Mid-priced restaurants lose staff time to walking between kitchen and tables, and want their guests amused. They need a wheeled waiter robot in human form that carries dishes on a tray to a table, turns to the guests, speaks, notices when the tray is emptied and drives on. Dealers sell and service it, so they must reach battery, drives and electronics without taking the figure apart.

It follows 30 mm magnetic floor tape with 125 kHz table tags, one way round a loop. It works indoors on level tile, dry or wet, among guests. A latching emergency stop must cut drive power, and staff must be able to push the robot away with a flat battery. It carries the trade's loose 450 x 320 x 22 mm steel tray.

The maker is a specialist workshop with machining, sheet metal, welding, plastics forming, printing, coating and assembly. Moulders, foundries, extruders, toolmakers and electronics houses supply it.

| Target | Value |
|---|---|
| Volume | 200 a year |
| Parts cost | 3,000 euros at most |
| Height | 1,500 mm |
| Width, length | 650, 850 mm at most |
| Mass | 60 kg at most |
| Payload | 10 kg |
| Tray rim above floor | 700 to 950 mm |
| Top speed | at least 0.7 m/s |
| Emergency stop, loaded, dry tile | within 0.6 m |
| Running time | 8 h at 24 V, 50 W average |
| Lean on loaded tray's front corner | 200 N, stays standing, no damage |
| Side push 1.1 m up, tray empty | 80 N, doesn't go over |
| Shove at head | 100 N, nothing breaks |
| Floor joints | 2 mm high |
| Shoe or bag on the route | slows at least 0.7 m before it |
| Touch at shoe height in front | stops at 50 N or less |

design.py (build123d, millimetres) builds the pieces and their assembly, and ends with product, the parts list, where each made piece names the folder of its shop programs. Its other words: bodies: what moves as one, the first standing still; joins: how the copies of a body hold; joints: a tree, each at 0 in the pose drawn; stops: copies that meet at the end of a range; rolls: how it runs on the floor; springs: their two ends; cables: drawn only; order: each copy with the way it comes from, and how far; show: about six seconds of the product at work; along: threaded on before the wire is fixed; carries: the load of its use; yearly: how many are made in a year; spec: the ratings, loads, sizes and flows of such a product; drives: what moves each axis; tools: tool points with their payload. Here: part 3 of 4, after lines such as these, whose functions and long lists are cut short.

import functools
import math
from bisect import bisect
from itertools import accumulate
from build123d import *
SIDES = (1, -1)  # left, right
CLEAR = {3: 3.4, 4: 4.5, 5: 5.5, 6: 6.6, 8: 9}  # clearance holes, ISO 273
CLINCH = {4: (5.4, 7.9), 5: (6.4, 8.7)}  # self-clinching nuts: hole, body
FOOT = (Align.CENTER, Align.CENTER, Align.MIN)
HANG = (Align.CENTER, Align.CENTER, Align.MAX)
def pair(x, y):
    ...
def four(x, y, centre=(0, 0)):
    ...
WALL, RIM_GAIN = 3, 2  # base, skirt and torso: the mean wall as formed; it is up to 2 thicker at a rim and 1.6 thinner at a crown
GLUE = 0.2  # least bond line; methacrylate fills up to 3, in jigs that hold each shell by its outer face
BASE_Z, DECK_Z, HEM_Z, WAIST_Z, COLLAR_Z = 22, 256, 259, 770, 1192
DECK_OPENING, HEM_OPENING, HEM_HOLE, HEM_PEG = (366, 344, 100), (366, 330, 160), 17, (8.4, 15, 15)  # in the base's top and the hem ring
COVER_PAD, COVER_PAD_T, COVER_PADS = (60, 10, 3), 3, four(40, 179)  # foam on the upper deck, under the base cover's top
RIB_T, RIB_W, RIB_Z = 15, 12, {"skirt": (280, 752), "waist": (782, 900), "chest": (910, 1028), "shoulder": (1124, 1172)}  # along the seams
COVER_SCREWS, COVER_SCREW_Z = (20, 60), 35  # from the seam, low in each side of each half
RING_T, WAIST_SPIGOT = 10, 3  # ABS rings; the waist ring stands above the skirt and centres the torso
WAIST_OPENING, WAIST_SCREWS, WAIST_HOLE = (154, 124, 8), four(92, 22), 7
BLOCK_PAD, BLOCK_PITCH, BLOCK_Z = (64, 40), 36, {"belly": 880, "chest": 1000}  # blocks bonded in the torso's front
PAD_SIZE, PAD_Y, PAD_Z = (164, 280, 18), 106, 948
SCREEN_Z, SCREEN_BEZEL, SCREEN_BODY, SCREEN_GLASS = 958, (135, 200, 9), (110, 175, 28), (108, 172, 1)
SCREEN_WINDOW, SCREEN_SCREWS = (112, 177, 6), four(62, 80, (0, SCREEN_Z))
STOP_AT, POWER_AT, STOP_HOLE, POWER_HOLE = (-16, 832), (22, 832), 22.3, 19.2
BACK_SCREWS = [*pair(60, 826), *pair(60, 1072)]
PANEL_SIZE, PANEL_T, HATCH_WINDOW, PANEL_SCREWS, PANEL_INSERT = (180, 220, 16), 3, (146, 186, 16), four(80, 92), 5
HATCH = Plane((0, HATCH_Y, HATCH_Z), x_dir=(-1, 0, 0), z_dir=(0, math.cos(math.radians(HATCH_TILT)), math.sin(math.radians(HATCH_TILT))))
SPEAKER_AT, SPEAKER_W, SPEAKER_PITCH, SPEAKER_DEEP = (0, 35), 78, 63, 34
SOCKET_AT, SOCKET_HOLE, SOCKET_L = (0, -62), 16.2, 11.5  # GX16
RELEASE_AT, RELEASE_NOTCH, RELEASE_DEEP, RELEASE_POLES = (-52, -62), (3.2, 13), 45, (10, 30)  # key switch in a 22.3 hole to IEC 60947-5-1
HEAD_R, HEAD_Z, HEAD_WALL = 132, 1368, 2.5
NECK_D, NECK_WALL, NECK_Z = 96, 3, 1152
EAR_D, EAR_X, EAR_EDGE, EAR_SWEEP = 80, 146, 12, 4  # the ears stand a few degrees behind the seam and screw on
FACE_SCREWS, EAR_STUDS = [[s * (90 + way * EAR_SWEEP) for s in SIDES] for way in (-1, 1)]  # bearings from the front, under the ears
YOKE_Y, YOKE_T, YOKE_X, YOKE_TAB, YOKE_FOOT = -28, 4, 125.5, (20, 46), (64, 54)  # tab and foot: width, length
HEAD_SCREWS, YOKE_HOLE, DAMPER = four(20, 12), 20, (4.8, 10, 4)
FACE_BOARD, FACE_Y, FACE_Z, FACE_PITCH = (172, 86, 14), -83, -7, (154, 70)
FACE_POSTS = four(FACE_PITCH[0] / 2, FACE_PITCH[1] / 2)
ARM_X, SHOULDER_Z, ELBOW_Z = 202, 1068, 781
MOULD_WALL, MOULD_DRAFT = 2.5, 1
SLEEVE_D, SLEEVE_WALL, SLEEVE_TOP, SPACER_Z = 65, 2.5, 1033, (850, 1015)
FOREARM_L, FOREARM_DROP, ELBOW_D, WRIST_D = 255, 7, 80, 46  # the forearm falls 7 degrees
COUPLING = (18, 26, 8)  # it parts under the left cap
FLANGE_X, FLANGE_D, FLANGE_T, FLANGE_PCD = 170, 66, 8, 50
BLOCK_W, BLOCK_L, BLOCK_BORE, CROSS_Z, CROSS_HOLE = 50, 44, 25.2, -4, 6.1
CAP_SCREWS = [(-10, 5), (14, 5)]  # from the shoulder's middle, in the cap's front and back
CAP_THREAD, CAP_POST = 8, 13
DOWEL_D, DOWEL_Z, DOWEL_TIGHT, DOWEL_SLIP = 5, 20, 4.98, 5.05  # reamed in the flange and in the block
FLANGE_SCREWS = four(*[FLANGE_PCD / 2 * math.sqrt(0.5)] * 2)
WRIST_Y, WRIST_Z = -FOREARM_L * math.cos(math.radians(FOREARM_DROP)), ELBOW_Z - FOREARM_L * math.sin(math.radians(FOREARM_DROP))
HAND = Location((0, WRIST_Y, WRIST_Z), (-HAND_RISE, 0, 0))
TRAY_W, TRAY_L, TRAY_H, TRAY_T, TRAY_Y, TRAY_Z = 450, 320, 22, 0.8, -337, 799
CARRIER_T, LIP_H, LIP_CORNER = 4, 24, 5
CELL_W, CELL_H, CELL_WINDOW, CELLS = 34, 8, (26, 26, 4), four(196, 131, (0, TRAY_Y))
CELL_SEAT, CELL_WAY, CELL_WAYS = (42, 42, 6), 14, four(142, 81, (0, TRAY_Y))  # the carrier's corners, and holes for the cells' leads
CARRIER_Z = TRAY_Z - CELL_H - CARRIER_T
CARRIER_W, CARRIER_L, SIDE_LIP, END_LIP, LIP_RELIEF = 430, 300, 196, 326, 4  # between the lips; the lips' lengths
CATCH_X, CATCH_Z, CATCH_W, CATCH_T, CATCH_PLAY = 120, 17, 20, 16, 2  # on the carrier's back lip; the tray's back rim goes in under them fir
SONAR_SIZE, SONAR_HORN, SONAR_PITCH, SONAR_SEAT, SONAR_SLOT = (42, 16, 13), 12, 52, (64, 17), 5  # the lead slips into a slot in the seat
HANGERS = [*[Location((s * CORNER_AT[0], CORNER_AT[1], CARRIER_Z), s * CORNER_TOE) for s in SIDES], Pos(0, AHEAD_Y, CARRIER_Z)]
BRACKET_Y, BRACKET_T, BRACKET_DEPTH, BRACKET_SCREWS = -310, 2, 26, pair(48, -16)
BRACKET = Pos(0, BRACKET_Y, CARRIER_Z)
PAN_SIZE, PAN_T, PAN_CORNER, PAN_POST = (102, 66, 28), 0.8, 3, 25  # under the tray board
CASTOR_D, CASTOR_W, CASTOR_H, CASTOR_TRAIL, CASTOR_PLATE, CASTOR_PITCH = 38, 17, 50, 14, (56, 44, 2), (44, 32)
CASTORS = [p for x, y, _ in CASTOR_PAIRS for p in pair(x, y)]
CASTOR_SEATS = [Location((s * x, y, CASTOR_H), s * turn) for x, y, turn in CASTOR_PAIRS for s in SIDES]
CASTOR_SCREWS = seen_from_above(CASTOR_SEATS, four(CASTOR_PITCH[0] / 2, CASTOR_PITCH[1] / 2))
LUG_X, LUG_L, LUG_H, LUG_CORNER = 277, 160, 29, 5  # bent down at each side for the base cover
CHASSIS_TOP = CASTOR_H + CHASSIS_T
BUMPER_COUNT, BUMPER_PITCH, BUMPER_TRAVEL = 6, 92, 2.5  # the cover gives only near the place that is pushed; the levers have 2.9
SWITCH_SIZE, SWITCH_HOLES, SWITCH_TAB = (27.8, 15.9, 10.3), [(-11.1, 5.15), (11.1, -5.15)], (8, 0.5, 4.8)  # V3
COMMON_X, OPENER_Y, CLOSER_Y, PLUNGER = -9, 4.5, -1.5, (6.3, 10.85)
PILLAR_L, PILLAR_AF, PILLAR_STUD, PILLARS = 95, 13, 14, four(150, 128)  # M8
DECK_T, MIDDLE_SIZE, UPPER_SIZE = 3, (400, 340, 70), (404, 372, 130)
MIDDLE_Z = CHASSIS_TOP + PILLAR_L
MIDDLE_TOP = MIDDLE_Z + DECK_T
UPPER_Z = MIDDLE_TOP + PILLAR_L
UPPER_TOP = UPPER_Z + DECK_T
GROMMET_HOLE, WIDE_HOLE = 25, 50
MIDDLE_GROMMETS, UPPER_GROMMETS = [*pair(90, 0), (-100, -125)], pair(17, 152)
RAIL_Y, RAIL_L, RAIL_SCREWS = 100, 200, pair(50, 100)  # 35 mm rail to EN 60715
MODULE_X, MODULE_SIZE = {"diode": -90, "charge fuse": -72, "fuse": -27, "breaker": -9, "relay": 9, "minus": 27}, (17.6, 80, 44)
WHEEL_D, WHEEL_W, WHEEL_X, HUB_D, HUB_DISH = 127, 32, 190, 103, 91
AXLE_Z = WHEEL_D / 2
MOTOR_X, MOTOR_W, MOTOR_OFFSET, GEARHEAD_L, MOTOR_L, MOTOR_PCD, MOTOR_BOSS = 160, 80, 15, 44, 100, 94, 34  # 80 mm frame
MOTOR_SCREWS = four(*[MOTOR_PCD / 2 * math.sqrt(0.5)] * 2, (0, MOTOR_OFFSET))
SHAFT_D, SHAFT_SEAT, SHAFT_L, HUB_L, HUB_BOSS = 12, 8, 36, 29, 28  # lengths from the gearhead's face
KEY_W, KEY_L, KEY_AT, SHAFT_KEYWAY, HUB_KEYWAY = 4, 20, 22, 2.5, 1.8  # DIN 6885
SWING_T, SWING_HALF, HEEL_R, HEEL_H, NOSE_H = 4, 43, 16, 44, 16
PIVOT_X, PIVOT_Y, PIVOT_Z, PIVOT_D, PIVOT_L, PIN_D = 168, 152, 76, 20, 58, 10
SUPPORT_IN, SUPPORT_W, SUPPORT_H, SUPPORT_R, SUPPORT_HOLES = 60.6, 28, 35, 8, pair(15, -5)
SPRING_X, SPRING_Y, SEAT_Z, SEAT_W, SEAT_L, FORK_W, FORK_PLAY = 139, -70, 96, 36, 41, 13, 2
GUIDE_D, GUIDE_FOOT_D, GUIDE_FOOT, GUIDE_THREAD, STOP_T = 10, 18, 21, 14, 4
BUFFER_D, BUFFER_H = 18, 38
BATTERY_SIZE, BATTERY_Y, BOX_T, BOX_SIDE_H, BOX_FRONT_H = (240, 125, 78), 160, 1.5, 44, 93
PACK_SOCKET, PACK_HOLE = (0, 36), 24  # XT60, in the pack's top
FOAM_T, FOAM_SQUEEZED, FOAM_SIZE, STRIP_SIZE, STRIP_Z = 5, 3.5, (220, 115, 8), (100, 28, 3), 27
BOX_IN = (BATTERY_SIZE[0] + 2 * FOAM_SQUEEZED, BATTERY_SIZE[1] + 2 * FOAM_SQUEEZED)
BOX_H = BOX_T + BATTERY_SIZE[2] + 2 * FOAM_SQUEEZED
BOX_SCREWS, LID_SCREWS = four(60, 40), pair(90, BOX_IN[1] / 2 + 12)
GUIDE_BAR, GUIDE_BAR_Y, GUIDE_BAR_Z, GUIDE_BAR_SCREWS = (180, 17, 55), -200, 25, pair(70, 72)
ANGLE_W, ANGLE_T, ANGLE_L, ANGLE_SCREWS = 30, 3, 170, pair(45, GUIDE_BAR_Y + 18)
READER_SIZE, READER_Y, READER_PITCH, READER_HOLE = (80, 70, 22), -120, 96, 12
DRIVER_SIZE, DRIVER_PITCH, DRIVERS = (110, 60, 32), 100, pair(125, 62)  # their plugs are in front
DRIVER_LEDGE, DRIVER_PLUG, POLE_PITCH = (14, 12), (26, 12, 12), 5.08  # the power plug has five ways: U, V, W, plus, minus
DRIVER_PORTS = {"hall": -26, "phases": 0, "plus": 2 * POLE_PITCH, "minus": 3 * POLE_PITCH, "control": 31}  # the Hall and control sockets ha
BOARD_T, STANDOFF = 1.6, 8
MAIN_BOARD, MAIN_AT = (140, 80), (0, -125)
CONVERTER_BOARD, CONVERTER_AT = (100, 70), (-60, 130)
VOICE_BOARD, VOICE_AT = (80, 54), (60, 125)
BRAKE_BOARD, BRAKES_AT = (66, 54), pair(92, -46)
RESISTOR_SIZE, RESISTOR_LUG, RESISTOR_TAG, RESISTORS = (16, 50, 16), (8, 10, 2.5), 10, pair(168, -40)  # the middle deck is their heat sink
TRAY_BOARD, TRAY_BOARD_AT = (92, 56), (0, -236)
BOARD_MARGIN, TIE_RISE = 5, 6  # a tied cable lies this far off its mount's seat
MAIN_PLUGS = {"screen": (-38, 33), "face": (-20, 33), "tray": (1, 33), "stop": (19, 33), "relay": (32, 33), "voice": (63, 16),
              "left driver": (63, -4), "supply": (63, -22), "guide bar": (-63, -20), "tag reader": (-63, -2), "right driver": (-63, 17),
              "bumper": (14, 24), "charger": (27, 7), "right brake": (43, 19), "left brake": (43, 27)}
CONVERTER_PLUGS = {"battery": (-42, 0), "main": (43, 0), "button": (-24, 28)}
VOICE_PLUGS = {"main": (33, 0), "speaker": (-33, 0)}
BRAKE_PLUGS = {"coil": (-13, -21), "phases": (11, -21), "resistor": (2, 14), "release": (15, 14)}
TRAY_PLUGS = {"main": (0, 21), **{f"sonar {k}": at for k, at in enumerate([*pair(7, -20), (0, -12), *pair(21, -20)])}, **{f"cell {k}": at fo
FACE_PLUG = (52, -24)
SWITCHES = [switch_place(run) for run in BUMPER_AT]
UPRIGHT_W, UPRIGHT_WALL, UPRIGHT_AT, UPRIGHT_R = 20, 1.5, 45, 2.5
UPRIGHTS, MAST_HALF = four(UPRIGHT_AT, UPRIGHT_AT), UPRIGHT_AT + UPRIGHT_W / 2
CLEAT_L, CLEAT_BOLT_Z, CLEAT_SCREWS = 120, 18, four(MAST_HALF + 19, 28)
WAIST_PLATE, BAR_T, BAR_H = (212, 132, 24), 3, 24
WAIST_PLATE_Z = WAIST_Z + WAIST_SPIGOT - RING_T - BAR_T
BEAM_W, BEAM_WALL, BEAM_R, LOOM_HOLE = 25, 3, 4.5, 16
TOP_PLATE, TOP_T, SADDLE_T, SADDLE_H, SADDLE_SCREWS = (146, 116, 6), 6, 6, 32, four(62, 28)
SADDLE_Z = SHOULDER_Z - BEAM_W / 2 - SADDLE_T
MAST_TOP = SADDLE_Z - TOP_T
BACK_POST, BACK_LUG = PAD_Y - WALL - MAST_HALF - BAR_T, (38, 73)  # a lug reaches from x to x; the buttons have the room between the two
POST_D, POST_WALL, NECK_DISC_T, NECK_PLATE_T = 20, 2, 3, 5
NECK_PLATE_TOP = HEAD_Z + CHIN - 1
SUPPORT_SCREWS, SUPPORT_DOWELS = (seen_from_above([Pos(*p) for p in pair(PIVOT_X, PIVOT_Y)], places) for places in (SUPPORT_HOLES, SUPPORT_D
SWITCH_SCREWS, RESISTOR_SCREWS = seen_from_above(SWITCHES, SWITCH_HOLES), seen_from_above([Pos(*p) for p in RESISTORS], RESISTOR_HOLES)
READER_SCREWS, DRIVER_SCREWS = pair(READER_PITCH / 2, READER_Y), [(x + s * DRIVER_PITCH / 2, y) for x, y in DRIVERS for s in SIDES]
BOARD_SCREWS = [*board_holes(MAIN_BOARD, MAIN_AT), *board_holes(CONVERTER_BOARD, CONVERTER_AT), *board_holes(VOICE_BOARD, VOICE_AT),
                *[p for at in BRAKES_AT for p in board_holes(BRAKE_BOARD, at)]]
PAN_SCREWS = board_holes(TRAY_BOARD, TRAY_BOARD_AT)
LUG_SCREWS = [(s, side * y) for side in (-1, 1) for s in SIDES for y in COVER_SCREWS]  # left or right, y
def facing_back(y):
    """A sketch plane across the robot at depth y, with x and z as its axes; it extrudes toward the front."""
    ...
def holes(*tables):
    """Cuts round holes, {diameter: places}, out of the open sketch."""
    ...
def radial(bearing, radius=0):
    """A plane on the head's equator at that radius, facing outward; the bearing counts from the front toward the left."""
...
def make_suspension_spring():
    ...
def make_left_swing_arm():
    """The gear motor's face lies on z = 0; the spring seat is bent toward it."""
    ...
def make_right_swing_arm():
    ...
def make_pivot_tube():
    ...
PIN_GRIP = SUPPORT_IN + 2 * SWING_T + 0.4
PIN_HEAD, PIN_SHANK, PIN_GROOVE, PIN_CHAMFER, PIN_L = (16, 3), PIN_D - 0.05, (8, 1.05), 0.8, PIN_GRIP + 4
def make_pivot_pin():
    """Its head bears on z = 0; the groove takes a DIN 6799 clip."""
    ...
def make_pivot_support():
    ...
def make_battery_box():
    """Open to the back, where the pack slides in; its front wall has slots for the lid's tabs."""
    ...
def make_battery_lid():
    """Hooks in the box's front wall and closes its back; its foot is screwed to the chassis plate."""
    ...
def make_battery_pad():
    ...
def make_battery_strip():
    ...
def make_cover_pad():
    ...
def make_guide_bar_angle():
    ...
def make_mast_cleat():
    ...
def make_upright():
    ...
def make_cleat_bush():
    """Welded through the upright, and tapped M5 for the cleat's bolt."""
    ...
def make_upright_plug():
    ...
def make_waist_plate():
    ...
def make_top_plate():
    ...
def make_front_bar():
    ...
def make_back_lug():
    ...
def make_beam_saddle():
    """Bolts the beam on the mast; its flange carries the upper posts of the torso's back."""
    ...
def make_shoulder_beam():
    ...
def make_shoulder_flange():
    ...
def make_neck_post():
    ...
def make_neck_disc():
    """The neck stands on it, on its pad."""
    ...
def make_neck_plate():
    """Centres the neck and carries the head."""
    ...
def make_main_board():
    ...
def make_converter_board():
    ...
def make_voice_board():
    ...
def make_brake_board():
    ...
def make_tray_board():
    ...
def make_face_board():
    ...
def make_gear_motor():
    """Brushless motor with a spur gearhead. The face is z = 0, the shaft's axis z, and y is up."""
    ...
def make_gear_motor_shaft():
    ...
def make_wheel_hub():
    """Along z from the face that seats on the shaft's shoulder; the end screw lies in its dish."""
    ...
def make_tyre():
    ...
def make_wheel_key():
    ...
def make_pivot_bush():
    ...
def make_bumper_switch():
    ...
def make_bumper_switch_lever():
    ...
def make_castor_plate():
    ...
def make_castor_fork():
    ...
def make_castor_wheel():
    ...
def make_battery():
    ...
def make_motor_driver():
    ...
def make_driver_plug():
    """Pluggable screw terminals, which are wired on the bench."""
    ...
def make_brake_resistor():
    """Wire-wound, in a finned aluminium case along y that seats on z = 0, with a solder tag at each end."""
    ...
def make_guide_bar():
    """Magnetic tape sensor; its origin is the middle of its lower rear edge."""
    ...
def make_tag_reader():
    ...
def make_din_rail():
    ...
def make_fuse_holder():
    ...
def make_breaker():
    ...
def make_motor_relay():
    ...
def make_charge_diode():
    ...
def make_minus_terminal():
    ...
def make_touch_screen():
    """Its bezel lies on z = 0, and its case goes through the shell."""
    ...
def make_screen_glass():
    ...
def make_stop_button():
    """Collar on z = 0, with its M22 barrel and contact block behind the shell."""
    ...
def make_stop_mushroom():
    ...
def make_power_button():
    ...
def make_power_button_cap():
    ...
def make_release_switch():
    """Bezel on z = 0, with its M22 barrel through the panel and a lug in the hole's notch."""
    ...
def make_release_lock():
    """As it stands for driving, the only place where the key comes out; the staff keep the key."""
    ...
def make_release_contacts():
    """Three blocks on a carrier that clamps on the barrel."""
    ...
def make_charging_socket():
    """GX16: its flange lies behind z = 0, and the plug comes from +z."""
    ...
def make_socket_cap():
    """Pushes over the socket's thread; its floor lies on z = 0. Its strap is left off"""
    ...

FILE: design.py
def make_speaker():
    """Its rim lies on z = 0; basket and magnet are behind it."""
    with BuildPart() as speaker:
        with BuildSketch():
            RectangleRounded(SPEAKER_W, SPEAKER_W, 7)
            holes({4: four(SPEAKER_PITCH / 2, SPEAKER_PITCH / 2)})
        extrude(amount=-3)
        with Locations((0, 0, -3)):
            Cone(22, 36, 20, align=HANG)
        with Locations((0, 0, -23)):
            Cylinder(25, SPEAKER_DEEP - 20, align=HANG)
        Cone(10, 34, 16, align=HANG, mode=Mode.SUBTRACT)
    return speaker.part


def make_sonar():
    """Looks along z; its lead leaves through its back."""
    length, width, height = SONAR_SIZE
    with BuildPart() as sonar:
        with BuildSketch():
            SlotCenterToCenter(SONAR_PITCH, 9)
            holes({CLEAR[3]: pair(SONAR_PITCH / 2, 0)})
        extrude(amount=3)
        with BuildSketch():
            SlotOverall(length, width)
        extrude(amount=height)
        with Locations((0, 0, height)):  # sender and receiver
            with GridLocations(length - width, 0, 2, 1):
                Cone(SONAR_HORN / 2 - 1, SONAR_HORN / 2, 2, align=HANG, mode=Mode.SUBTRACT)
    return sonar.part


def make_scale_cell():
    """Its frame lies on z = 0; the button stands on the tongue that carries the gauges."""
    with BuildPart() as cell:
        with BuildSketch():
            RectangleRounded(CELL_W, CELL_W, 5)
            RectangleRounded(CELL_W - 10, CELL_W - 10, 3, mode=Mode.SUBTRACT)
            with Locations((0, 3)):
                Rectangle(CELL_W - 16, CELL_W - 10)
        extrude(amount=2.5)
        Cylinder(7, CELL_H, align=FOOT)
        fillet(cell.edges().sort_by(Axis.Z)[-1], 1)
    return cell.part


def make_arm_coupling():
    """Plug and socket, mated along y."""
    with BuildPart() as coupling:
        Box(*COUPLING, align=FOOT)
        with Locations((0, 0, COUPLING[2])):  # latch
            Box(6, 14, 2, align=FOOT)
    return coupling.part


def make_grommet(hole):
    with BuildPart() as grommet:
        with BuildSketch(Plane.XZ):
            r = hole / 2
            Polygon((r - 3, -2), (r + 2, -2), (r + 2, 0), (r, 0), (r, DECK_T), (r + 2, DECK_T), (r + 2, DECK_T + 2), (r - 3, DECK_T + 2), align=None)
        revolve(axis=Axis.Z)
    return grommet.part


def make_loom_bush():
    """Its shank goes through the beam's wall, and its barb catches behind it."""
    r, grip = LOOM_HOLE / 2, BEAM_WALL + 0.1
    with BuildPart() as bush:
        Cylinder(r + 1.5, 1.5, align=HANG)
        Cylinder(r - 0.05, grip, align=FOOT)
        with Locations((0, 0, grip)):
            Cone(r + 0.5, r - 0.6, 2.5, align=FOOT)
        Cylinder(r - 1.2, 4 * grip, mode=Mode.SUBTRACT)
    return bush.part


def make_tie_mount():
    """It sticks on z = 0, and its tie holds a cable along x."""
    with BuildPart() as mount:
        with BuildSketch():
            RectangleRounded(19, 19, 2)
        extrude(amount=3)
        with BuildSketch(Plane.YZ):
            with Locations((0, TIE_RISE)):
                Circle(3.8)
                Circle(2.7, mode=Mode.SUBTRACT)
        extrude(amount=1.25, both=True)
    return mount.part


# ================================================================ Standard parts

HEADS = {"ISO4762": {3: (5.5, 3, 2.5), 4: (7, 4, 3), 5: (8.5, 5, 4), 6: (10, 6, 5), 8: (13, 8, 6)},  # head's diameter and height, key
         "ISO7380": {3: (5.7, 1.65, 2), 4: (7.6, 2.2, 2.5), 5: (9.5, 2.75, 3)},
         "TAPPING": {3.5: (6.6, 2.9, 0)}}

LOCK_NUTS, M8_NUT = {3: (5.5, 4), 4: (7, 5)}, (8, 13, 6.8)  # ISO 10511: across flats, height; ISO 4032
LOCK_WASHERS = {4: (4.1, 7.6, 0.9), 5: (5.1, 9.2, 1.2), 6: (6.1, 11.8, 1.6), 8: (8.1, 14.8, 2)}  # DIN 127, pressed flat


@functools.cache
def make_screw(name):
    """A screw by its standard's name; its head bears on z = 0."""
    kind, size = name.split()
    d, length = map(float, size.lstrip("M").split("x"))
    across, high, key = HEADS[kind][d]
    with BuildPart() as screw:
        Cylinder(across / 2, high, align=FOOT)
        fillet(screw.edges().sort_by(Axis.Z)[-1], {"ISO4762": 0.1, "ISO7380": 0.85, "TAPPING": 0.5}[kind] * high)
        Cylinder(d / 2, length, align=HANG)
        chamfer(screw.edges().sort_by(Axis.Z)[0], 0.1 * d if key else 0.35 * d)
        with BuildSketch(Plane.XY.offset(high)):
            if key:
                RegularPolygon(key / 2, 6, major_radius=False)
            else:
                Rectangle(d, 0.7)
                Rectangle(0.7, d)
        extrude(amount=-0.55 * high, mode=Mode.SUBTRACT)
    return screw.part


def make_nut(d, flats, height):
    with BuildPart() as nut:
        with BuildSketch():
            RegularPolygon(flats / 2, 6, major_radius=False)
            Circle(d / 2, mode=Mode.SUBTRACT)
        extrude(amount=height)
    return nut.part


def make_clinch_nut(d):
    """Its body stands on z = 0, and its shank is pressed into the sheet."""
    with BuildPart() as nut:
        Cylinder(CLINCH[d][1] / 2, 2, align=FOOT)
        Cylinder(CLINCH[d][0] / 2, 0.9, align=HANG)
        Cylinder(d / 2, 4, mode=Mode.SUBTRACT)
    return nut.part


def make_ring(inner, outer, height, align=FOOT):
    """A washer, a ring nut or an insert."""
    with BuildPart() as ring:
        Cylinder(outer / 2, height, align=align)
        Cylinder(inner / 2, height, align=align, mode=Mode.SUBTRACT)
    return ring.part


def make_rod(d, length, align=FOOT):
    """A dowel or a stud."""
    with BuildPart() as rod:
        Cylinder(d / 2, length, align=align)
        chamfer(rod.edges().filter_by(GeomType.CIRCLE), 0.4)
    return rod.part


def make_standoff(d, flats, length, stud=6):
    with BuildPart() as standoff:
        with BuildSketch():
            RegularPolygon(flats / 2, 6, major_radius=False)
        extrude(amount=length)
        Cylinder(d / 2, stud, align=HANG)
        with Locations((0, 0, length)):
            Cylinder(d / 2, 2 * d, align=HANG, mode=Mode.SUBTRACT)
    return standoff.part


def make_pin_clip():
    with BuildPart() as clip:
        with BuildSketch():
            Circle(8)
            Circle(PIN_GROOVE[0] / 2, mode=Mode.SUBTRACT)
            Polygon((0, -2), (9, -5), (9, 5), (0, 2), align=None, mode=Mode.SUBTRACT)
        extrude(amount=1)
    return clip.part


# ================================================================ Assembly

UP, DOWN, FRONT, BACK = (0, 0, 1), (0, 0, -1), (0, -1, 0), (0, 1, 0)
HEAD = Pos(0, 0, HEAD_Z)
FOREARM_WAY = (0, WRIST_Y / FOREARM_L, (WRIST_Z - ELBOW_Z) / FOREARM_L)
BOARD_Z, BATTERY_Z = MIDDLE_TOP + STANDOFF, CHASSIS_TOP + BOX_T + FOAM_SQUEEZED
TRAY_BOARD_Z = CARRIER_Z - PAN_POST - BOARD_T
PAN_Z = TRAY_BOARD_Z - STANDOFF - PAN_T
# Cable ties: where the mount sticks, the cable's way, and the way that the mount faces
TIES = {"tray": Plane((85, -203, CARRIER_Z), (-1, 0, 0), DOWN),
        **{f"cell {k} {end}": Plane((x, y, CARRIER_Z), BACK, DOWN) for k, (x, _) in enumerate(CELL_WAYS[:2]) for end, y in (("front", -395), ("back", -275))},
        "face": Plane((0, YOKE_Y + YOKE_T, HEAD_Z - 60), UP, BACK),
        **{name: Plane((s * (MAST_HALF - UPRIGHT_W), y, z), UP, (-s, 0, 0))
           for name, s, y, z in (("power", 1, -UPRIGHT_AT, 808), ("stop", -1, -UPRIGHT_AT, 808), ("screen", 1, UPRIGHT_AT, 895))},
        "beam": Plane((100, -BEAM_W / 2, SHOULDER_Z), UP, FRONT),
        "speaker": Plane(HATCH.from_local_coords((-30, -32, 0)), HATCH.y_dir, -HATCH.z_dir),
        "charger": Plane(HATCH.from_local_coords((38, SOCKET_AT[1], 0)), -HATCH.x_dir, -HATCH.z_dir),
        **{f"sonar {k}": Plane((x, -360, CARRIER_Z), BACK, DOWN) for k, x in enumerate((22, -22, 0))}}

# Screws by their job; those in LOCKED have a spring washer, and the nuts in NUTS a nylon insert; the frame's other threads get medium threadlocker
SCREWS = {"Castor screw": "ISO7380 M5x8", "Support screw": "ISO4762 M5x12", "Motor screw": "ISO4762 M5x12", "Wheel screw": "ISO4762 M5x12",
          "Guide screw": "ISO4762 M6x14", "Box screw": "ISO7380 M4x6", "Lid screw": "ISO7380 M4x8", "Angle screw": "ISO7380 M5x8",
          "Guide bar screw": "ISO4762 M4x25", "Reader screw": "ISO7380 M4x8", "Driver screw": "ISO7380 M4x10", "Board screw": "ISO7380 M3x6",
          "Deck screw": "ISO4762 M8x30", "Rail screw": "ISO7380 M4x6", "Mast screw": "ISO4762 M8x16", "Cleat screw": "ISO7380 M5x8",
          "Cleat bolt": "ISO7380 M5x16", "Base cover screw": "ISO7380 M4x12", "Waist screw": "ISO7380 M5x16", "Saddle screw": "ISO4762 M6x14",
          "Block screw": "TAPPING 3.5x13", "Screen screw": "ISO7380 M3x8", "Back screw": "ISO7380 M4x10", "Flange screw": "ISO4762 M6x55",
          "Cross screw": "ISO4762 M6x50", "Cap screw": "ISO7380 M4x12", "Carrier screw": "ISO7380 M5x45", "Bracket screw": "ISO7380 M4x6",
          "Sonar screw": "ISO7380 M3x6", "Pan screw": "ISO7380 M3x6", "Head screw": "ISO4762 M5x12", "Face board screw": "ISO7380 M3x6",
          "Face screw": "ISO7380 M4x12", "Panel screw": "ISO7380 M4x12", "Speaker screw": "ISO7380 M3x12", "Switch screw": "ISO4762 M3x14",
          "Resistor screw": "ISO7380 M3x6", "Catch screw": "ISO7380 M4x20"}
LOCKED = {"Support": 5, "Motor": 5, "Wheel": 5, "Guide": 6, "Lid": 4, "Driver": 4, "Deck": 8, "Mast": 8, "Saddle": 6, "Flange": 6, "Cross": 6, "Carrier": 5, "Head": 5}
NUTS = {"Guide bar": 4, "Speaker": 3}


def facing(point, way):
    """The place at point whose z axis points that way; if that way is level, its y axis points up."""
    return Location(Plane(point, z_dir=way, x_dir=(1, 0, 0) if abs(way[2]) > 0.99 else Vector(UP).cross(Vector(way))))


def level(places, z, way=UP):
    return [facing((x, y, z), way) for x, y in places]


def upright(places, y, way):
    return [facing((x, y, z), way) for x, z in places]


def both(x, y, z, inward=False):
    """The left and the right place, facing outward."""
    return [facing((s * x, y, z), (-s if inward else s, 0, 0)) for s in SIDES]


def within(frames, places, z, turn=0):
    return [frame * Pos(x, y, z) * Rot(turn, 0, 0) for frame in frames for x, y in places]


def at(places, piece):
    return [place * piece for place in places]


def screws(job, places):
    return at(places, make_screw(SCREWS[job]))


def washers(job, places):
    return at(places, make_ring(*LOCK_WASHERS[LOCKED[job]]))


def locked(job, places):
    """Screws on their spring washers."""
    return screws(f"{job} screw", [place * Pos(0, 0, LOCK_WASHERS[LOCKED[job]][2]) for place in places])


def nuts(job, places):
    return at(places, make_nut(NUTS[job], *LOCK_NUTS[NUTS[job]]))


if __name__ == "__main__":
    drives, flanges, hatch, middle = both(MOTOR_X, 0, AXLE_Z), both(FLANGE_X, 0, SHOULDER_Z), [Location(HATCH)], [(0, 0)]
    pivots, screen = both(PIVOT_X, PIVOT_Y, PIVOT_Z), facing((0, PAD_Y, SCREEN_Z), BACK)
    elbows = [Pos(s * ARM_X, 0, ELBOW_Z) for s in SIDES]
    blocks = [Pos(s * ARM_X, 0, SHOULDER_Z) * Rot(0, 0, 90 - 90 * s) for s in SIDES]
    forearms, hands = [e * facing((0, 0, 0), FOREARM_WAY) for e in elbows], [Pos(s * ARM_X, 0, 0) * HAND for s in SIDES]
    cap_posts = [(facing((s * (ARM_X + x), side * BLOCK_W / 2, SHOULDER_Z + z), (0, side, 0)), x) for s in SIDES for side in (-1, 1) for x, z in CAP_SCREWS]
    seams = [Rot(0, 0, 90 - 90 * s) * Location(facing_back(RIB_T / 2)) for s in SIDES]
    ears = [HEAD * Location(radial(bearing)) for bearing in EAR_STUDS]
    face, box = facing((0, FACE_Y, HEAD_Z + FACE_Z), FRONT), Pos(0, BATTERY_Y, CHASSIS_TOP)
    drivers = [Location((*p, MIDDLE_TOP), 180) for p in DRIVERS]
    speaker_holes, release = four(SPEAKER_PITCH / 2, SPEAKER_PITCH / 2, SPEAKER_AT), hatch[0] * Pos(*RELEASE_AT, PANEL_T)
    stop, power = upright([STOP_AT, POWER_AT], PAD_Y, BACK)
    stops = [stop, Location(FRONT_STOP)]

    seats = {"Motor": within(drives, MOTOR_SCREWS, SWING_T), "Wheel": within(drives, middle, SHAFT_SEAT + HUB_L + 2),
             "Guide": level(pair(SPRING_X, SPRING_Y), CASTOR_H, DOWN) + level(pair(SPRING_X, SPRING_Y), MIDDLE_TOP), "Lid": within([box], LID_SCREWS, BOX_T),
             "Driver": level(DRIVER_SCREWS, MIDDLE_TOP + 3), "Deck": level(PILLARS, UPPER_TOP + HEM_PEG[2]), "Mast": level(UPRIGHTS, CASTOR_H, DOWN),
             "Saddle": level(SADDLE_SCREWS, SADDLE_Z + SADDLE_T), "Flange": within(flanges, FLANGE_SCREWS, FLANGE_T + BLOCK_L),
             "Cross": [b * facing((0, -BLOCK_W / 2, CROSS_Z), FRONT) for b in blocks], "Head": level(HEAD_SCREWS, NECK_PLATE_TOP + YOKE_T),
             "Carrier": level([(x, y + TRAY_Y) for x, y in CARRIER_SCREWS], CARRIER_Z + CARRIER_T), "Support": level(SUPPORT_SCREWS, CHASSIS_TOP + SWING_T)}
    assembly = Compound(children=[
        Pos(0, 0, CASTOR_H) * make_chassis_plate(),  # Chassis plate-1
        Pos(0, 0, CHASSIS_TOP) * make_bumper_guard(),  # Bumper guard-1
        *at(CASTOR_SEATS, make_castor_plate()),  # Castor plate
        *at(level(CASTORS, CASTOR_H), make_castor_fork()),  # Castor fork
        *at([facing((x, y + CASTOR_TRAIL, CASTOR_D / 2), (1, 0, 0)) for x, y in CASTORS], make_castor_wheel()),  # Castor wheel
        *screws("Castor screw", level(CASTOR_SCREWS, CASTOR_H - CASTOR_PLATE[2], DOWN)),  # Castor screw
        *at(SWITCHES, make_bumper_switch()),  # Bumper switch
        *at(SWITCHES, make_bumper_switch_lever()),  # Bumper switch lever
        *screws("Switch screw", level(SWITCH_SCREWS, CHASSIS_TOP + SWITCH_SIZE[2])),  # Switch screw
        Pos(0, GUIDE_BAR_Y, CHASSIS_TOP) * make_guide_bar_angle(),  # Guide bar angle-1
        *screws("Angle screw", level(ANGLE_SCREWS, CHASSIS_TOP + ANGLE_T)),  # Angle screw
        Pos(0, GUIDE_BAR_Y, GUIDE_BAR_Z) * make_guide_bar(),  # Guide bar sensor-1
        *screws("Guide bar screw", upright(GUIDE_BAR_SCREWS, GUIDE_BAR_Y - GUIDE_BAR[1], FRONT)),  # Guide bar screw
        *nuts("Guide bar", upright(GUIDE_BAR_SCREWS, GUIDE_BAR_Y + ANGLE_T, BACK)),  # Guide bar nut
        Pos(0, READER_Y, CASTOR_H) * make_tag_reader(),  # Tag reader-1
        *screws("Reader screw", level(READER_SCREWS, CASTOR_H - 4, DOWN)),  # Reader screw

        *at(level(pair(PIVOT_X, PIVOT_Y), CHASSIS_TOP), make_pivot_support()),  # Pivot support
        *at(level(SUPPORT_DOWELS, CHASSIS_TOP + SWING_T, DOWN), make_rod(DOWEL_D, 10)),  # Support dowel
        *washers("Support", seats["Support"]),  # Support lock washer
        *locked("Support", seats["Support"]),  # Support screw
        drives[0] * make_left_swing_arm(),  # Left swing arm-1
        facing((-MOTOR_X, 0, AXLE_Z), (1, 0, 0)) * make_right_swing_arm(),  # Right swing arm-1
        *at(pivots, make_pivot_tube()),  # Pivot tube
        *at([p * Rot(turn, 0, 0) * Pos(0, 0, PIVOT_L / 2) for p in pivots for turn in (0, 180)], make_pivot_bush()),  # Pivot bush
        *at(within(pivots, middle, SUPPORT_IN / 2 + SWING_T, 180), make_pivot_pin()),  # Pivot pin
        *at(within(pivots, middle, SUPPORT_IN / 2 + SWING_T - PIN_GRIP - 0.025, 180), make_pin_clip()),  # Pin clip
        *at(drives, make_gear_motor()),  # Gear motor
        *at(drives, make_gear_motor_shaft()),  # Gear motor shaft
        *washers("Motor", seats["Motor"]),  # Motor lock washer
        *locked("Motor", seats["Motor"]),  # Motor screw
        *at(within(drives, [(SHAFT_D / 2 - SHAFT_KEYWAY, 0)], KEY_AT), make_wheel_key()),  # Wheel key
        *at(within(drives, middle, SHAFT_SEAT), make_wheel_hub()),  # Wheel hub
        *at(within(drives, middle, WHEEL_X - MOTOR_X), make_tyre()),  # Tyre
        *at(within(drives, middle, SHAFT_SEAT + HUB_L), make_ring(5.3, 20, 2)),  # Wheel washer
        *washers("Wheel", seats["Wheel"]),  # Wheel lock washer
        *locked("Wheel", seats["Wheel"]),  # Wheel screw
        *at(level(pair(SPRING_X, SPRING_Y), CHASSIS_TOP), make_spring_guide()),  # Spring guide
        *washers("Guide", seats["Guide"]),  # Guide lock washer
        *locked("Guide", seats["Guide"]),  # Guide screw
        *at(level(pair(SPRING_X, SPRING_Y), CHASSIS_TOP + GUIDE_FOOT), make_stop_washer()),  # Stop washer
        *at(level(pair(SPRING_X, SPRING_Y), SEAT_Z), make_suspension_spring()),  # Suspension spring
        *at(level(pair(SPRING_X, SPRING_Y), MIDDLE_Z), make_ring(GUIDE_D - 0.3, BUFFER_D, BUFFER_H, HANG)),  # Rubber buffer

        box * make_battery_box(),  # Battery box-1
        *screws("Box screw", within([box], BOX_SCREWS, BOX_T)),  # Box screw
        *at([box * Pos(0, 0, z) for z in (BOX_T, BOX_H - FOAM_T)], make_battery_pad()),  # Battery pad
        *at([box * facing((-x * BOX_IN[0] / 2, -y * BOX_IN[1] / 2, STRIP_Z), (x, y, 0)) for x, y in ((1, 0), (-1, 0), (0, 1), (0, -1))], make_battery_strip()),  # Battery strip
        Pos(0, BATTERY_Y, BATTERY_Z) * make_battery(),  # Battery-1
        box * make_battery_lid(),  # Battery lid-1
        *washers("Lid", seats["Lid"]),  # Lid lock washer
        *locked("Lid", seats["Lid"]),  # Lid screw
        *at(level(PILLARS, CHASSIS_TOP) + level(PILLARS, MIDDLE_TOP), make_standoff(8, PILLAR_AF, PILLAR_L, PILLAR_STUD)),  # Deck pillar
        *at(level(PILLARS, CASTOR_H, DOWN), make_nut(*M8_NUT)),  # Pillar nut
        Pos(0, 0, MIDDLE_Z) * make_middle_deck(),  # Middle deck-1
        Pos(0, 0, UPPER_Z) * make_upper_deck(),  # Upper deck-1
        *at(level(COVER_PADS, UPPER_TOP), make_cover_pad()),  # Cover pad
        *at(level(PILLARS, UPPER_TOP), make_ring(*HEM_PEG)),  # Hem peg
        *washers("Deck", seats["Deck"]),  # Deck lock washer
        *locked("Deck", seats["Deck"]),  # Deck screw
        *at(level(MIDDLE_GROMMETS, MIDDLE_Z) + level(UPPER_GROMMETS, UPPER_Z), make_grommet(GROMMET_HOLE)),  # Grommet
        *at(level(middle, UPPER_Z) + level(middle, WAIST_PLATE_Z), make_grommet(WIDE_HOLE)),  # Loom grommet
        *at(drivers, make_motor_driver()),  # Motor driver
        *at(drivers, make_driver_plug()),  # Driver plug
        *at(level(DRIVER_SCREWS, MIDDLE_Z, DOWN) + level(RAIL_SCREWS, UPPER_Z, DOWN), make_clinch_nut(4)),  # Deck clinch nut
        *washers("Driver", seats["Driver"]),  # Driver lock washer
        *locked("Driver", seats["Driver"]),  # Driver screw
        *at(level(BOARD_SCREWS, MIDDLE_TOP), make_standoff(3, 5.5, STANDOFF)),  # Board standoff
        Pos(*MAIN_AT, BOARD_Z) * make_main_board(),  # Main board-1
        Pos(*CONVERTER_AT, BOARD_Z) * make_converter_board(),  # Converter board-1
        Pos(*VOICE_AT, BOARD_Z) * make_voice_board(),  # Voice board-1
        *at(level(BRAKES_AT, BOARD_Z), make_brake_board()),  # Brake board
        *at(level(RESISTORS, MIDDLE_TOP), make_brake_resistor()),  # Brake resistor
        *screws("Resistor screw", level(RESISTOR_SCREWS, MIDDLE_TOP + RESISTOR_LUG[2])),  # Resistor screw
        *screws("Board screw", level(BOARD_SCREWS, BOARD_Z + BOARD_T)),  # Board screw
        Pos(0, RAIL_Y, UPPER_TOP) * make_din_rail(),  # DIN rail-1
        *screws("Rail screw", level(RAIL_SCREWS, UPPER_TOP + 1)),  # Rail screw
        Pos(MODULE_X["diode"], RAIL_Y, UPPER_TOP) * make_charge_diode(),  # Charge diode-1
        Pos(MODULE_X["charge fuse"], RAIL_Y, UPPER_TOP) * make_fuse_holder(),  # Charge fuse holder-1
        Pos(MODULE_X["fuse"], RAIL_Y, UPPER_TOP) * make_fuse_holder(),  # Fuse holder-1
        Pos(MODULE_X["breaker"], RAIL_Y, UPPER_TOP) * make_breaker(),  # Breaker-1
        Pos(MODULE_X["relay"], RAIL_Y, UPPER_TOP) * make_motor_relay(),  # Motor relay-1
        Pos(MODULE_X["minus"], RAIL_Y, UPPER_TOP) * make_minus_terminal(),  # Minus terminal-1

        *at(level(UPRIGHTS, CHASSIS_TOP), make_upright()),  # Upright
        *at(level(UPRIGHTS, CHASSIS_TOP + 1), make_upright_plug()),  # Upright plug
        *at([facing((x - UPRIGHT_W / 2, y, UPPER_TOP + CLEAT_BOLT_Z), (1, 0, 0)) for x, y in UPRIGHTS], make_cleat_bush()),  # Cleat bush
        Pos(0, 0, WAIST_PLATE_Z) * make_waist_plate(),  # Waist plate-1
        *at(level(WAIST_SCREWS, WAIST_PLATE_Z, DOWN), make_clinch_nut(5)),  # Waist clinch nut
        Pos(0, 0, MAST_TOP) * make_top_plate(),  # Top plate-1
        *at(upright([(0, z) for z in BLOCK_Z.values()], -MAST_HALF, FRONT), make_front_bar()),  # Front bar
        *at([facing((0, MAST_HALF, BACK_SCREWS[0][1]), BACK) * Rot(0, 0, 90 + 90 * s) for s in SIDES], make_back_lug()),  # Back lug
        *at(upright(BACK_SCREWS[:2], MAST_HALF, FRONT), make_clinch_nut(4)),  # Bar clinch nut
        *washers("Mast", seats["Mast"]),  # Mast lock washer
        *locked("Mast", seats["Mast"]),  # Mast screw
        *at([Pos(s * MAST_HALF, 0, UPPER_TOP) * Rot(0, 0, -90 * s) for s in SIDES], make_mast_cleat()),  # Mast cleat
        *screws("Cleat screw", level(CLEAT_SCREWS, UPPER_TOP + ANGLE_T)),  # Cleat screw
        *at(level(CLEAT_SCREWS, UPPER_Z, DOWN), make_clinch_nut(5)),  # Cleat clinch nut
        *screws("Cleat bolt", within(both(MAST_HALF, 0, UPPER_TOP), pair(UPRIGHT_AT, CLEAT_BOLT_Z), ANGLE_T)),  # Cleat bolt
        Pos(0, 0, SADDLE_Z) * make_beam_saddle(),  # Beam saddle-1
        Pos(0, 0, SADDLE_Z + SADDLE_T) * make_loom_bush(),  # Loom bush-1
        Pos(0, 0, SHOULDER_Z) * make_shoulder_beam(),  # Shoulder beam-1
        *at(flanges, make_shoulder_flange()),  # Shoulder flange
        *at([Pos(0, 0, z) for z in (SHOULDER_Z + BEAM_W / 2 - BEAM_WALL - 1, NECK_PLATE_TOP - 8)], make_ring(LOOM_HOLE - 2, LOOM_HOLE - 0.1, 8)),  # Neck cable bush
        *at(within(flanges, [(0, DOWEL_Z)], 0), make_rod(DOWEL_D, 16)),  # Shoulder dowel
        Pos(0, 0, SHOULDER_Z + BEAM_W / 2) * make_neck_post(),  # Neck post-1
        Pos(0, 0, NECK_Z - FOAM_SQUEEZED - NECK_DISC_T) * make_neck_disc(),  # Neck disc-1
        Pos(0, 0, NECK_PLATE_TOP - NECK_PLATE_T) * make_neck_plate(),  # Neck plate-1
        *washers("Saddle", seats["Saddle"]),  # Saddle lock washer
        *locked("Saddle", seats["Saddle"]),  # Saddle screw

        Location() * make_base_cover_front(),  # Base cover front-1
        Pos(0, 0, CASTOR_H) * make_bumper_cushion(),  # Bumper cushion-1
        Location() * make_base_cover_back(),  # Base cover back-1
        *at([facing((s * LUG_X, y, COVER_SCREW_Z), (s, 0, 0)) for s, y in LUG_SCREWS], make_ring(*DAMPER)),  # Base damper
        *screws("Base cover screw", [facing((s * (base_flank(y) + 0.2), y, COVER_SCREW_Z), (s, 0, 0)) for s, y in LUG_SCREWS]),  # Base cover screw
        Location() * make_skirt_front(),  # Skirt front-1
        Location() * make_skirt_back(),  # Skirt back-1
        *at(seams, make_skirt_rib()),  # Skirt rib
        Pos(0, 0, HEM_Z) * make_hem_ring(),  # Hem ring-1
        Pos(0, 0, WAIST_PLATE_Z + BAR_T) * make_waist_ring(),  # Waist ring-1
        *at(level(WAIST_SCREWS, WAIST_PLATE_Z + BAR_T), make_ring(5.3, WAIST_HOLE - 0.2, RING_T)),  # Waist sleeve
        *screws("Waist screw", level(WAIST_SCREWS, WAIST_Z + WAIST_SPIGOT)),  # Waist screw
        hatch[0] * Pos(0, 0, -WALL - GLUE - RING_T) * make_hatch_frame(),  # Hatch frame-1
        *at(within(hatch, PANEL_SCREWS, -WALL - GLUE), make_ring(4, PANEL_INSERT, 8, HANG)),  # Hatch insert
        hatch[0] * make_service_panel(),  # Service panel-1
        *screws("Panel screw", within(hatch, PANEL_SCREWS, PANEL_T)),  # Panel screw
        hatch[0] * Pos(*SPEAKER_AT) * make_speaker(),  # Speaker-1
        *screws("Speaker screw", within(hatch, speaker_holes, PANEL_T)),  # Speaker screw
        *nuts("Speaker", within(hatch, speaker_holes, -3, 180)),  # Speaker nut
        hatch[0] * Pos(*SOCKET_AT) * make_charging_socket(),  # Charging socket-1
        hatch[0] * Pos(*SOCKET_AT, PANEL_T) * make_nut(16, 18, 2),  # Charging socket nut-1
        hatch[0] * Pos(*SOCKET_AT, SOCKET_L) * make_socket_cap(),  # Socket cap-1
        release * make_release_switch(),  # Release switch-1
        release * make_release_lock(),  # Release switch lock-1
        release * Pos(0, 0, -PANEL_T) * make_ring(22, 28.6, 5, HANG),  # Release switch nut-1
        release * make_release_contacts(),  # Release switch contacts-1

        Location() * make_torso_front(),  # Torso front-1
        Location() * make_belly_block(),  # Belly block-1
        Location() * make_chest_block(),  # Chest block-1
        *screws("Block screw", upright([p for z in BLOCK_Z.values() for p in pair(BLOCK_PITCH / 2, z)], -MAST_HALF, BACK)),  # Block screw
        Location() * make_torso_back(),  # Torso back-1
        *at(seams, make_waist_rib()),  # Waist rib
        *at(seams, make_chest_rib()),  # Chest rib
        *at(seams, make_shoulder_rib()),  # Shoulder rib
        *at(upright(BACK_SCREWS, MAST_HALF + BAR_T, BACK), make_standoff(4, 7, BACK_POST)),  # Back post
        *screws("Back screw", upright(BACK_SCREWS, PAD_Y, BACK)),  # Back screw
        screen * make_touch_screen(),  # Touch screen-1
        screen * Pos(0, 0, SCREEN_BEZEL[2]) * make_screen_glass(),  # Screen glass-1
        *screws("Screen screw", upright(SCREEN_SCREWS, PAD_Y - WALL, FRONT)),  # Screen screw
        *at(stops, make_stop_button()),  # Emergency stop button
        *at(stops, make_stop_mushroom()),  # Emergency stop mushroom
        *at([place * Pos(0, 0, -WALL - 6 - gap) for place, gap in zip(stops, (0, 0.3))], make_ring(22, 29, 6)),  # Emergency stop nut
        power * make_power_button(),  # Power button-1
        power * make_power_button_cap(),  # Power button cap-1
        power * Pos(0, 0, -WALL - 3) * make_nut(19, 22, 3),  # Power button nut-1

        Pos(0, 0, NECK_Z - FOAM_SQUEEZED) * make_neck_pad(),  # Neck pad-1
        Pos(0, 0, NECK_Z) * make_neck(),  # Neck-1
        HEAD * Location(YOKE) * make_head_yoke(),  # Head yoke-1
        *washers("Head", seats["Head"]),  # Head lock washer
        *locked("Head", seats["Head"]),  # Head screw
        *at(within([face], FACE_POSTS, FACE_Y - YOKE_Y), make_standoff(3, 5.5, YOKE_Y - FACE_Y)),  # Face post
        face * make_face_board(),  # Face board-1
        *screws("Face board screw", within([face], FACE_POSTS, BOARD_T)),  # Face board screw
        *at([HEAD * Location(YOKE) * facing(point, (math.copysign(1, point.X), 0, 0)) for point, _ in yoke_taps()], make_ring(*DAMPER)),  # Shell damper
        HEAD * make_head_front(),  # Head front-1
        HEAD * make_visor(),  # Visor-1
        *screws("Face screw", [HEAD * Location(radial(bearing, HEAD_R + 0.1)) for bearing in FACE_SCREWS]),  # Face screw
        HEAD * make_head_back(),  # Head back-1
        *at(ears, make_ear()),  # Ear
        *at(within(ears, middle, EAR_X - MOULD_WALL - 0.1), make_rod(4, 22, HANG)),  # Ear stud

        *at(elbows, make_arm_tube()),  # Arm tube
        *at(blocks, make_shoulder_block()),  # Shoulder block
        *washers("Cross", seats["Cross"]),  # Cross lock washer
        *locked("Cross", seats["Cross"]),  # Cross screw
        *washers("Flange", seats["Flange"]),  # Flange lock washer
        *locked("Flange", seats["Flange"]),  # Flange screw
        facing((FLANGE_X + FLANGE_T + BLOCK_L, 0, SHOULDER_Z), (1, 0, 0)) * make_arm_coupling(),  # Arm coupling-1
        *at([post for post, _ in cap_posts], make_standoff(4, 7, CAP_POST)),  # Cap post
        *at([post * Pos(0, 0, CAP_POST) for post, _ in cap_posts], make_ring(*DAMPER)),  # Cap damper
        *at(blocks, make_shoulder_cap()),  # Shoulder cap
        *screws("Cap screw", [post * Pos(0, 0, cap_face(x) - BLOCK_W / 2 + 0.07) for post, x in cap_posts]),  # Cap screw
        *at(elbows, make_upper_arm_cover()),  # Upper arm cover
        *at([Pos(s * ARM_X, 0, z) for s in SIDES for z in SPACER_Z], make_cover_spacer()),  # Cover spacer
        *at([f * Location(ELBOW_FACE.offset(0.05)) for f in forearms], make_elbow_plate()),  # Elbow plate
        *at(forearms, make_forearm_cover()),  # Forearm cover
        hands[0] * make_left_hand(),  # Left hand-1
        hands[1] * make_right_hand(),  # Right hand-1
        *at([Pos(s * ARM_X, 0, 0) * PALM for s in SIDES], make_palm_block()),  # Palm block
        Pos(0, TRAY_Y, CARRIER_Z) * make_tray_carrier(),  # Tray carrier-1
        *washers("Carrier", seats["Carrier"]),  # Carrier lock washer
        *locked("Carrier", seats["Carrier"]),  # Carrier screw
        *at(level(CELLS, CARRIER_Z + CARRIER_T), make_scale_cell()),  # Scale cell
        *at(HANGERS, make_sonar_hanger()),  # Sonar hanger
        BRACKET * make_sensor_bracket(),  # Sensor bracket-1
        *screws("Bracket screw", level(SENSOR_SCREWS, CARRIER_Z - BRACKET_T, DOWN)),  # Bracket screw
        *at(SONARS, make_sonar()),  # Sonar
        *screws("Sonar screw", within(SONARS, pair(SONAR_PITCH / 2, 0), 3)),  # Sonar screw
        *at(level(PAN_SCREWS, CARRIER_Z, DOWN), make_standoff(3, 5.5, PAN_POST)),  # Tray board post
        Pos(*TRAY_BOARD_AT, TRAY_BOARD_Z) * make_tray_board(),  # Tray board-1
        *at(level(PAN_SCREWS, TRAY_BOARD_Z, DOWN), make_standoff(3, 5.5, STANDOFF)),  # Pan standoff
        Pos(*TRAY_BOARD_AT, PAN_Z) * make_board_pan(),  # Board pan-1
        *screws("Pan screw", level(PAN_SCREWS, PAN_Z, DOWN)),  # Pan screw
        Pos(0, TRAY_Y, TRAY_Z) * make_tray(),  # Tray-1
        *at([Pos(s * CATCH_X, TRAY_Y, CARRIER_Z) for s in SIDES], make_tray_catch()),  # Tray catch
        *screws("Catch screw", upright(pair(CATCH_X, CARRIER_Z + CATCH_Z), TRAY_Y + CARRIER_L / 2 + CARRIER_T + CATCH_T, BACK)),  # Catch screw
        *at([Location(tie) for tie in TIES.values()], make_tie_mount()),  # Cable tie mount
    ])


# ================================================================ Wiring

def lead(d, colour, *corners, start="chassis", bends=None):
    """A cable along straight runs between the corners, which it rounds at three diameters, or as bends gives by the corner's number."""
    points = [Vector(p) for p in corners]
    ways = [(b - a).normalized() for a, b in zip(points, points[1:])]
    through = [(points[0], ways[0])]
    for k, (before, after) in enumerate(zip(ways, ways[1:]), 1):
        back = (bends or {}).get(k, 3.3 * d) * math.tan(math.radians(before.get_angle(after)) / 2)
        for point, way in ((points[k] - before * back, before), (points[k] + after * back, after)):
            if (point - through[-1][0]).length > 0.5:
                through.append((point, way))
    through.append((points[-1], ways[-1]))
    return {"d": d, "finish": f"{colour} rubber",
            "through": [["chassis" if k else start, [round(v, 2) for v in point], [round(v, 3) for v in way]] for k, (point, way) in enumerate(through)]}


def rise(place, *heights):
    return [(*place, z) for z in heights]


def plug(board, name, height, aside=0):
    """From a plug on a board straight up to that height."""
    plugs, origin = {"main": (MAIN_PLUGS, MAIN_AT), "converter": (CONVERTER_PLUGS, CONVERTER_AT), "voice": (VOICE_PLUGS, VOICE_AT), "tray": (TRAY_PLUGS, TRAY_BOARD_AT),
                     "left brake": (BRAKE_PLUGS, BRAKES_AT[0]), "right brake": (BRAKE_PLUGS, BRAKES_AT[1])}[board]
    return rise((origin[0] + plugs[name][0] + aside, origin[1] + plugs[name][1]), (TRAY_BOARD_Z if board == "tray" else BOARD_Z) + BOARD_T, height)


def terminal(module, side, height, aside=0):
    """From the front (-1) or rear (1) terminal of a rail device straight out."""
    return [(MODULE_X[module] + aside, RAIL_Y + side * (MODULE_SIZE[1] / 2 + out), UPPER_TOP + height) for out in (0, 12)]

def driver(side, port, height, aside=0):
    """From that height straight down into a driver's socket or its power plug."""
    depth = -6 if port in ("hall", "control") else DRIVER_PLUG[2]
    place = (side * DRIVERS[0][0] - DRIVER_PORTS[port] - aside, DRIVERS[0][1] - (DRIVER_SIZE[1] + DRIVER_LEDGE[0]) / 2)
    return rise(place, height, MIDDLE_TOP + DRIVER_LEDGE[1] + depth)


def feed(side, port, y, height):
    """A supply core passes behind the motor's leads at y, and turns back to the driver."""
    down = driver(side, port, height)
    return [(down[0][0], y, height), *down]


def tab(k, name):
    """From a bumper switch's common or opening contact straight out, and up."""
    length, height, thick = SWITCH_SIZE
    tip, out = ((SWITCHES[k] * (Pos(COMMON_X, -height / 2 - reach, thick / 2) if name == "common" else Pos(length / 2 + reach, OPENER_Y, thick / 2))).position
                for reach in (SWITCH_TAB[0], SWITCH_TAB[0] + 8))
    return [tip, out, out + (0, 0, 16)]


def battery(x, height):
    """From the pack's socket straight up."""
    return rise((PACK_SOCKET[0] + x, BATTERY_Y + PACK_SOCKET[1]), BATTERY_Z + BATTERY_SIZE[2] - 8, height)


def tied(name, before, after, aside=0, over=0):
    """A straight run through a cable tie."""
    return [tuple(TIES[name].from_local_coords((x, aside, TIE_RISE + over))) for x in (-before, after)]


def on_hatch(x, y, z):
    return tuple(HATCH.from_local_coords((x, y, z)))


def in_forearm(x, y, reach):
    return (facing((ARM_X, 0, ELBOW_Z), FOREARM_WAY) * Pos(x, y, reach)).position


MOTOR_OUTLET_Z, FACE_PLUG_Z, OVER_PAN = AXLE_Z + MOTOR_OFFSET + MOTOR_W / 2 + 2, HEAD_Z + FACE_Z + FACE_PLUG[1], CARRIER_Z - 4
GROMMET_X, GROMMET_Y = UPPER_GROMMETS[0]
OVER_FLANGE = SHOULDER_Z + FLANGE_D / 2 + 4
RESISTOR_END, RESISTOR_Z = RESISTOR_SIZE[1] / 2 + RESISTOR_TAG, MIDDLE_TOP + RESISTOR_SIZE[2] / 2


def to_socket(s, over=0):
    """A core of the charger's lead, through its tie and round to the socket's back."""
    y = SOCKET_AT[1] + 1.2 * s
    return [on_hatch(58, y, -45), *tied("charger", 20, 20, -1.2 * s, over), *[on_hatch(x, y, z) for x, z in ((18 + over, -28 - over), (-over, -28 - over), (-over, -12))]]


def to_release(pole, end, way):
    """Up through a grommet at way, and round to the back of one of the key switch's contact blocks."""
    x, y, back = RELEASE_AT[0] + pole * RELEASE_POLES[0], RELEASE_AT[1] + end * RELEASE_POLES[1] / 2, PANEL_T - RELEASE_DEEP
    return [*rise(way, 226, 315), on_hatch(x, RELEASE_AT[1] - 30, back - 20 - 3 * end), *[on_hatch(x, y, back - z) for z in (20 + 3 * end, 0)]]


def from_cell(k):
    """From the side of a scale cell over the carrier, and aslant through its hole."""
    (x, y), hole, over = CELLS[k], Vector(*CELL_WAYS[k], CARRIER_Z), CARRIER_T + 1.5
    inward = Vector(-math.copysign(1, x), 0, 0)
    way = Vector(BACK) if y < TRAY_Y else inward
    return [*[Vector(x, y, CARRIER_Z + over) + inward * reach for reach in (CELL_W / 2, CELL_W)], hole - way * 18 + (0, 0, over), hole - way * 3.5 + (0, 0, over),
            hole + way * 8 - (0, 0, TIE_RISE)]


def to_tray_board(name, aside, ahead):
    """Over the pan's wall, from so far off a plug, and down into it."""
    foot, head = plug("tray", name, OVER_PAN)
    return [Vector(head) + (aside, -ahead, 0), head, foot]


# 24 V, 16 A: LiFePO4 pack (XT60 plug) > 20 A fuse > breaker > motor relay > both drivers, 2.5 mm2; return by the minus terminal. Each motor takes 3.8 A, 7.6 A at peak.
# 24 V, 1.5 A: breaker > converter board, 1.25 mm2; the board has its own fuse, and the power button switches it on.
# Gauge: the converter board passes an eleventh of the pack's voltage to the controller, which warns at 25.6 V and takes no new trip under 25 V.
# Charging, 5 A: socket > diode > charge fuse, 1.25 mm2 > the pack's side of the main fuse; it charges with the breaker open too, and the diode keeps the pins dead.
# The charger's plug joins the third pin to minus, which holds the motor relay open.
# 12 V, 2 A from the converter, through the main board: screen, guide bar, tag reader, face board, the three relay coils, controller (3.3 V).
# 5 V, 1 A from the converter, through the main board: voice board and speaker; tray board, with the five sonars (RS-485) and the four scale cells.
# Motors: three phases and three Hall sensors each to their driver; each driver has speed, direction and enable from the main board and returns its pulses.
# Stop: the closed contacts of both buttons, the key switch and the six bumper switches lie in series with the relay coils; the controller must close the relays again.
# Without current the motor relay cuts both drivers, and each brake board rectifies its motor's phases into a 7.5 ohm 50 W resistor, 0.5 mm2: 1.7 A, 22 W
# and 42 N at 0.8 m/s, which needs a friction of 0.41 (0.27 at the usual 0.5 m/s). With 10 kg the robot then stops in 0.38 m, at 1.55 m/s2 at most,
# and its rear castors stay down; on wet tile in 0.40 m, on greasy tile in 0.50 m.
# Release: for pushing, the key switch opens both resistors' circuits, also when the pack is flat, and the stop loop, so that it can't drive unbraked.
# Pushed without the key, a resistor reaches its 50 W only at 1.2 m/s, which takes 130 N; on tile the tyres slip before that.
# On each board, like plugs carry the same rails on the same pins; the others differ in series (JST XH, PH, VH) or in their number of ways.
# The spare plugs on the main and voice boards take a lead only while the program or the speech is loaded.
# Each lead is drawn from socket to socket, without its plugs and its service loop
CABLES = [
    *[lead(2.7, colour, *battery(3.6 * s, 190), (s * 23, GROMMET_Y, 228), *terminal(module, 1, 24, -4 * s)[::-1])
      for s, colour, module in ((-1, "red", "fuse"), (1, "black", "minus"))],
    lead(2.7, "red", *terminal("fuse", -1, 28), *terminal("breaker", -1, 28)[::-1]),
    lead(2.7, "red", *terminal("breaker", 1, 32), *terminal("relay", 1, 32)[::-1]),
    lead(2.2, "red", *terminal("breaker", 1, 18, -3), (-12, GROMMET_Y, 205), *plug("converter", "battery", 205)[::-1]),
    lead(2.2, "black", *terminal("minus", -1, 14, -4), *rise((3, 4), UPPER_TOP + 14, 198), (-20, 75, 198), *plug("converter", "battery", 198, 4)[::-1]),
    *[lead(2.7, "red", *terminal("relay", -1, 22, 2 * s), *rise((2 + 4 * s, 15), UPPER_TOP + 22, 188), *feed(s, "plus", 15, 188)) for s in SIDES],
    *[lead(2.7, "black", *terminal("minus", -1, 30, 2 + 2 * s), *rise((13 + 3 * s, 4 + 6 * s), UPPER_TOP + 30, 193), *feed(s, "minus", 10, 193)) for s in SIDES],
    lead(2.7, "red", *terminal("fuse", 1, 34, -2), *terminal("charge fuse", 1, 34)[::-1]),
    lead(2.2, "red", *terminal("charge fuse", -1, 28), *terminal("diode", -1, 28)[::-1]),
    lead(2.2, "red", *terminal("diode", 1, 36), (MODULE_X["diode"], GROMMET_Y, 330), *to_socket(1)),
    lead(1.4, "blue", *plug("main", "charger", 228), (27, 70, 228), *rise((GROMMET_X, GROMMET_Y - 5), 228, 315), *to_socket(0, 1.6)),
    lead(2.2, "black", *terminal("minus", 1, 36, 4), (MODULE_X["minus"] + 4, GROMMET_Y, 320), *to_socket(-1)),
    *[lead(d, colour, *rise((s * x, 0), MOTOR_OUTLET_Z, z), *driver(s, port, z, aside), start=f"{side} swing arm") for s, side in zip(SIDES, ("left", "right"))
      for d, colour, x, port, z, aside in ((6, "black", 90 + 2.5 * s, "phases", 208, -3), (4, "grey", 90 - 4 * s, "hall", 190, 0))],
    *[cable for s, side in zip(SIDES, ("left", "right")) for cable in (
        lead(4, "grey", *plug("main", f"{side} driver", 214), (s * 72, 0, 214), *driver(s, "control", 214)),
        lead(5, "black", *plug(f"{side} brake", "phases", 220), *driver(s, "phases", 220, 3)),
        lead(3, "blue", *plug("main", f"{side} brake", 238), *plug(f"{side} brake", "coil", 238)[::-1]))],
    *[lead(1.8, "red", *plug(f"{side} brake", "resistor", 197 + 2 * end, 2 * end), *rise((x, y + end * (RESISTOR_END + 10)), 197 + 2 * end, RESISTOR_Z),
           (x, y + end * RESISTOR_END, RESISTOR_Z)) for side, (x, y) in zip(("left", "right"), RESISTORS) for end in SIDES],
    *[lead(4, "black", *plug(f"{side} brake", "release", 226), (s * 76, 70, 226), *to_release(-s, 0, (s * (GROMMET_X + 2), GROMMET_Y + 6))) for s, side in zip(SIDES, ("left", "right"))],
    lead(1.6, "yellow", *plug("main", "bumper", 226, -1.2), (-26, 70, 226), *to_release(0, 1, (1.5 - GROMMET_X, GROMMET_Y - 5))),
    lead(1.6, "yellow", *tab(0, "common"), *rise((-105, -122), 76, 226), (-66, 70, 226), *to_release(0, -1, (-1.5 - GROMMET_X, GROMMET_Y - 5))),
    lead(1.6, "yellow", *tab(BUMPER_COUNT - 1, "common"), *rise((-96, -130), 76, 185), *plug("main", "bumper", 185, 1.2)[::-1]),
    *[lead(1.6, "yellow", *tab(k, name), *tab(k + 1, name)[::-1]) for k, name in enumerate(("opener", "common", "opener", "common", "opener"))],
    lead(4, "black", *plug("converter", "main", 232), (72, 70, 232), *plug("main", "supply", 232)[::-1]),
    lead(4, "grey", *plug("main", "voice", 222), *plug("voice", "main", 222)[::-1]),
    *[lead(1.6, colour, *plug("voice", "speaker", 195, s), *rise((GROMMET_X - 3 + s, GROMMET_Y + 3), 228, 300), on_hatch(-30 - s, -54, -40),
           *tied("speaker", 22, 18, -s), on_hatch(-4 * s, -8, -30), on_hatch(-4 * s, SPEAKER_AT[1] - 24.7, -30)) for s, colour in zip(SIDES, ("red", "black"))],
    lead(4, "grey", *rise((0, GUIDE_BAR_Y - GUIDE_BAR[1] / 2), GUIDE_BAR_Z + GUIDE_BAR[2], 115), *rise((-103, -129), 115, 195), *plug("main", "guide bar", 195)[::-1]),
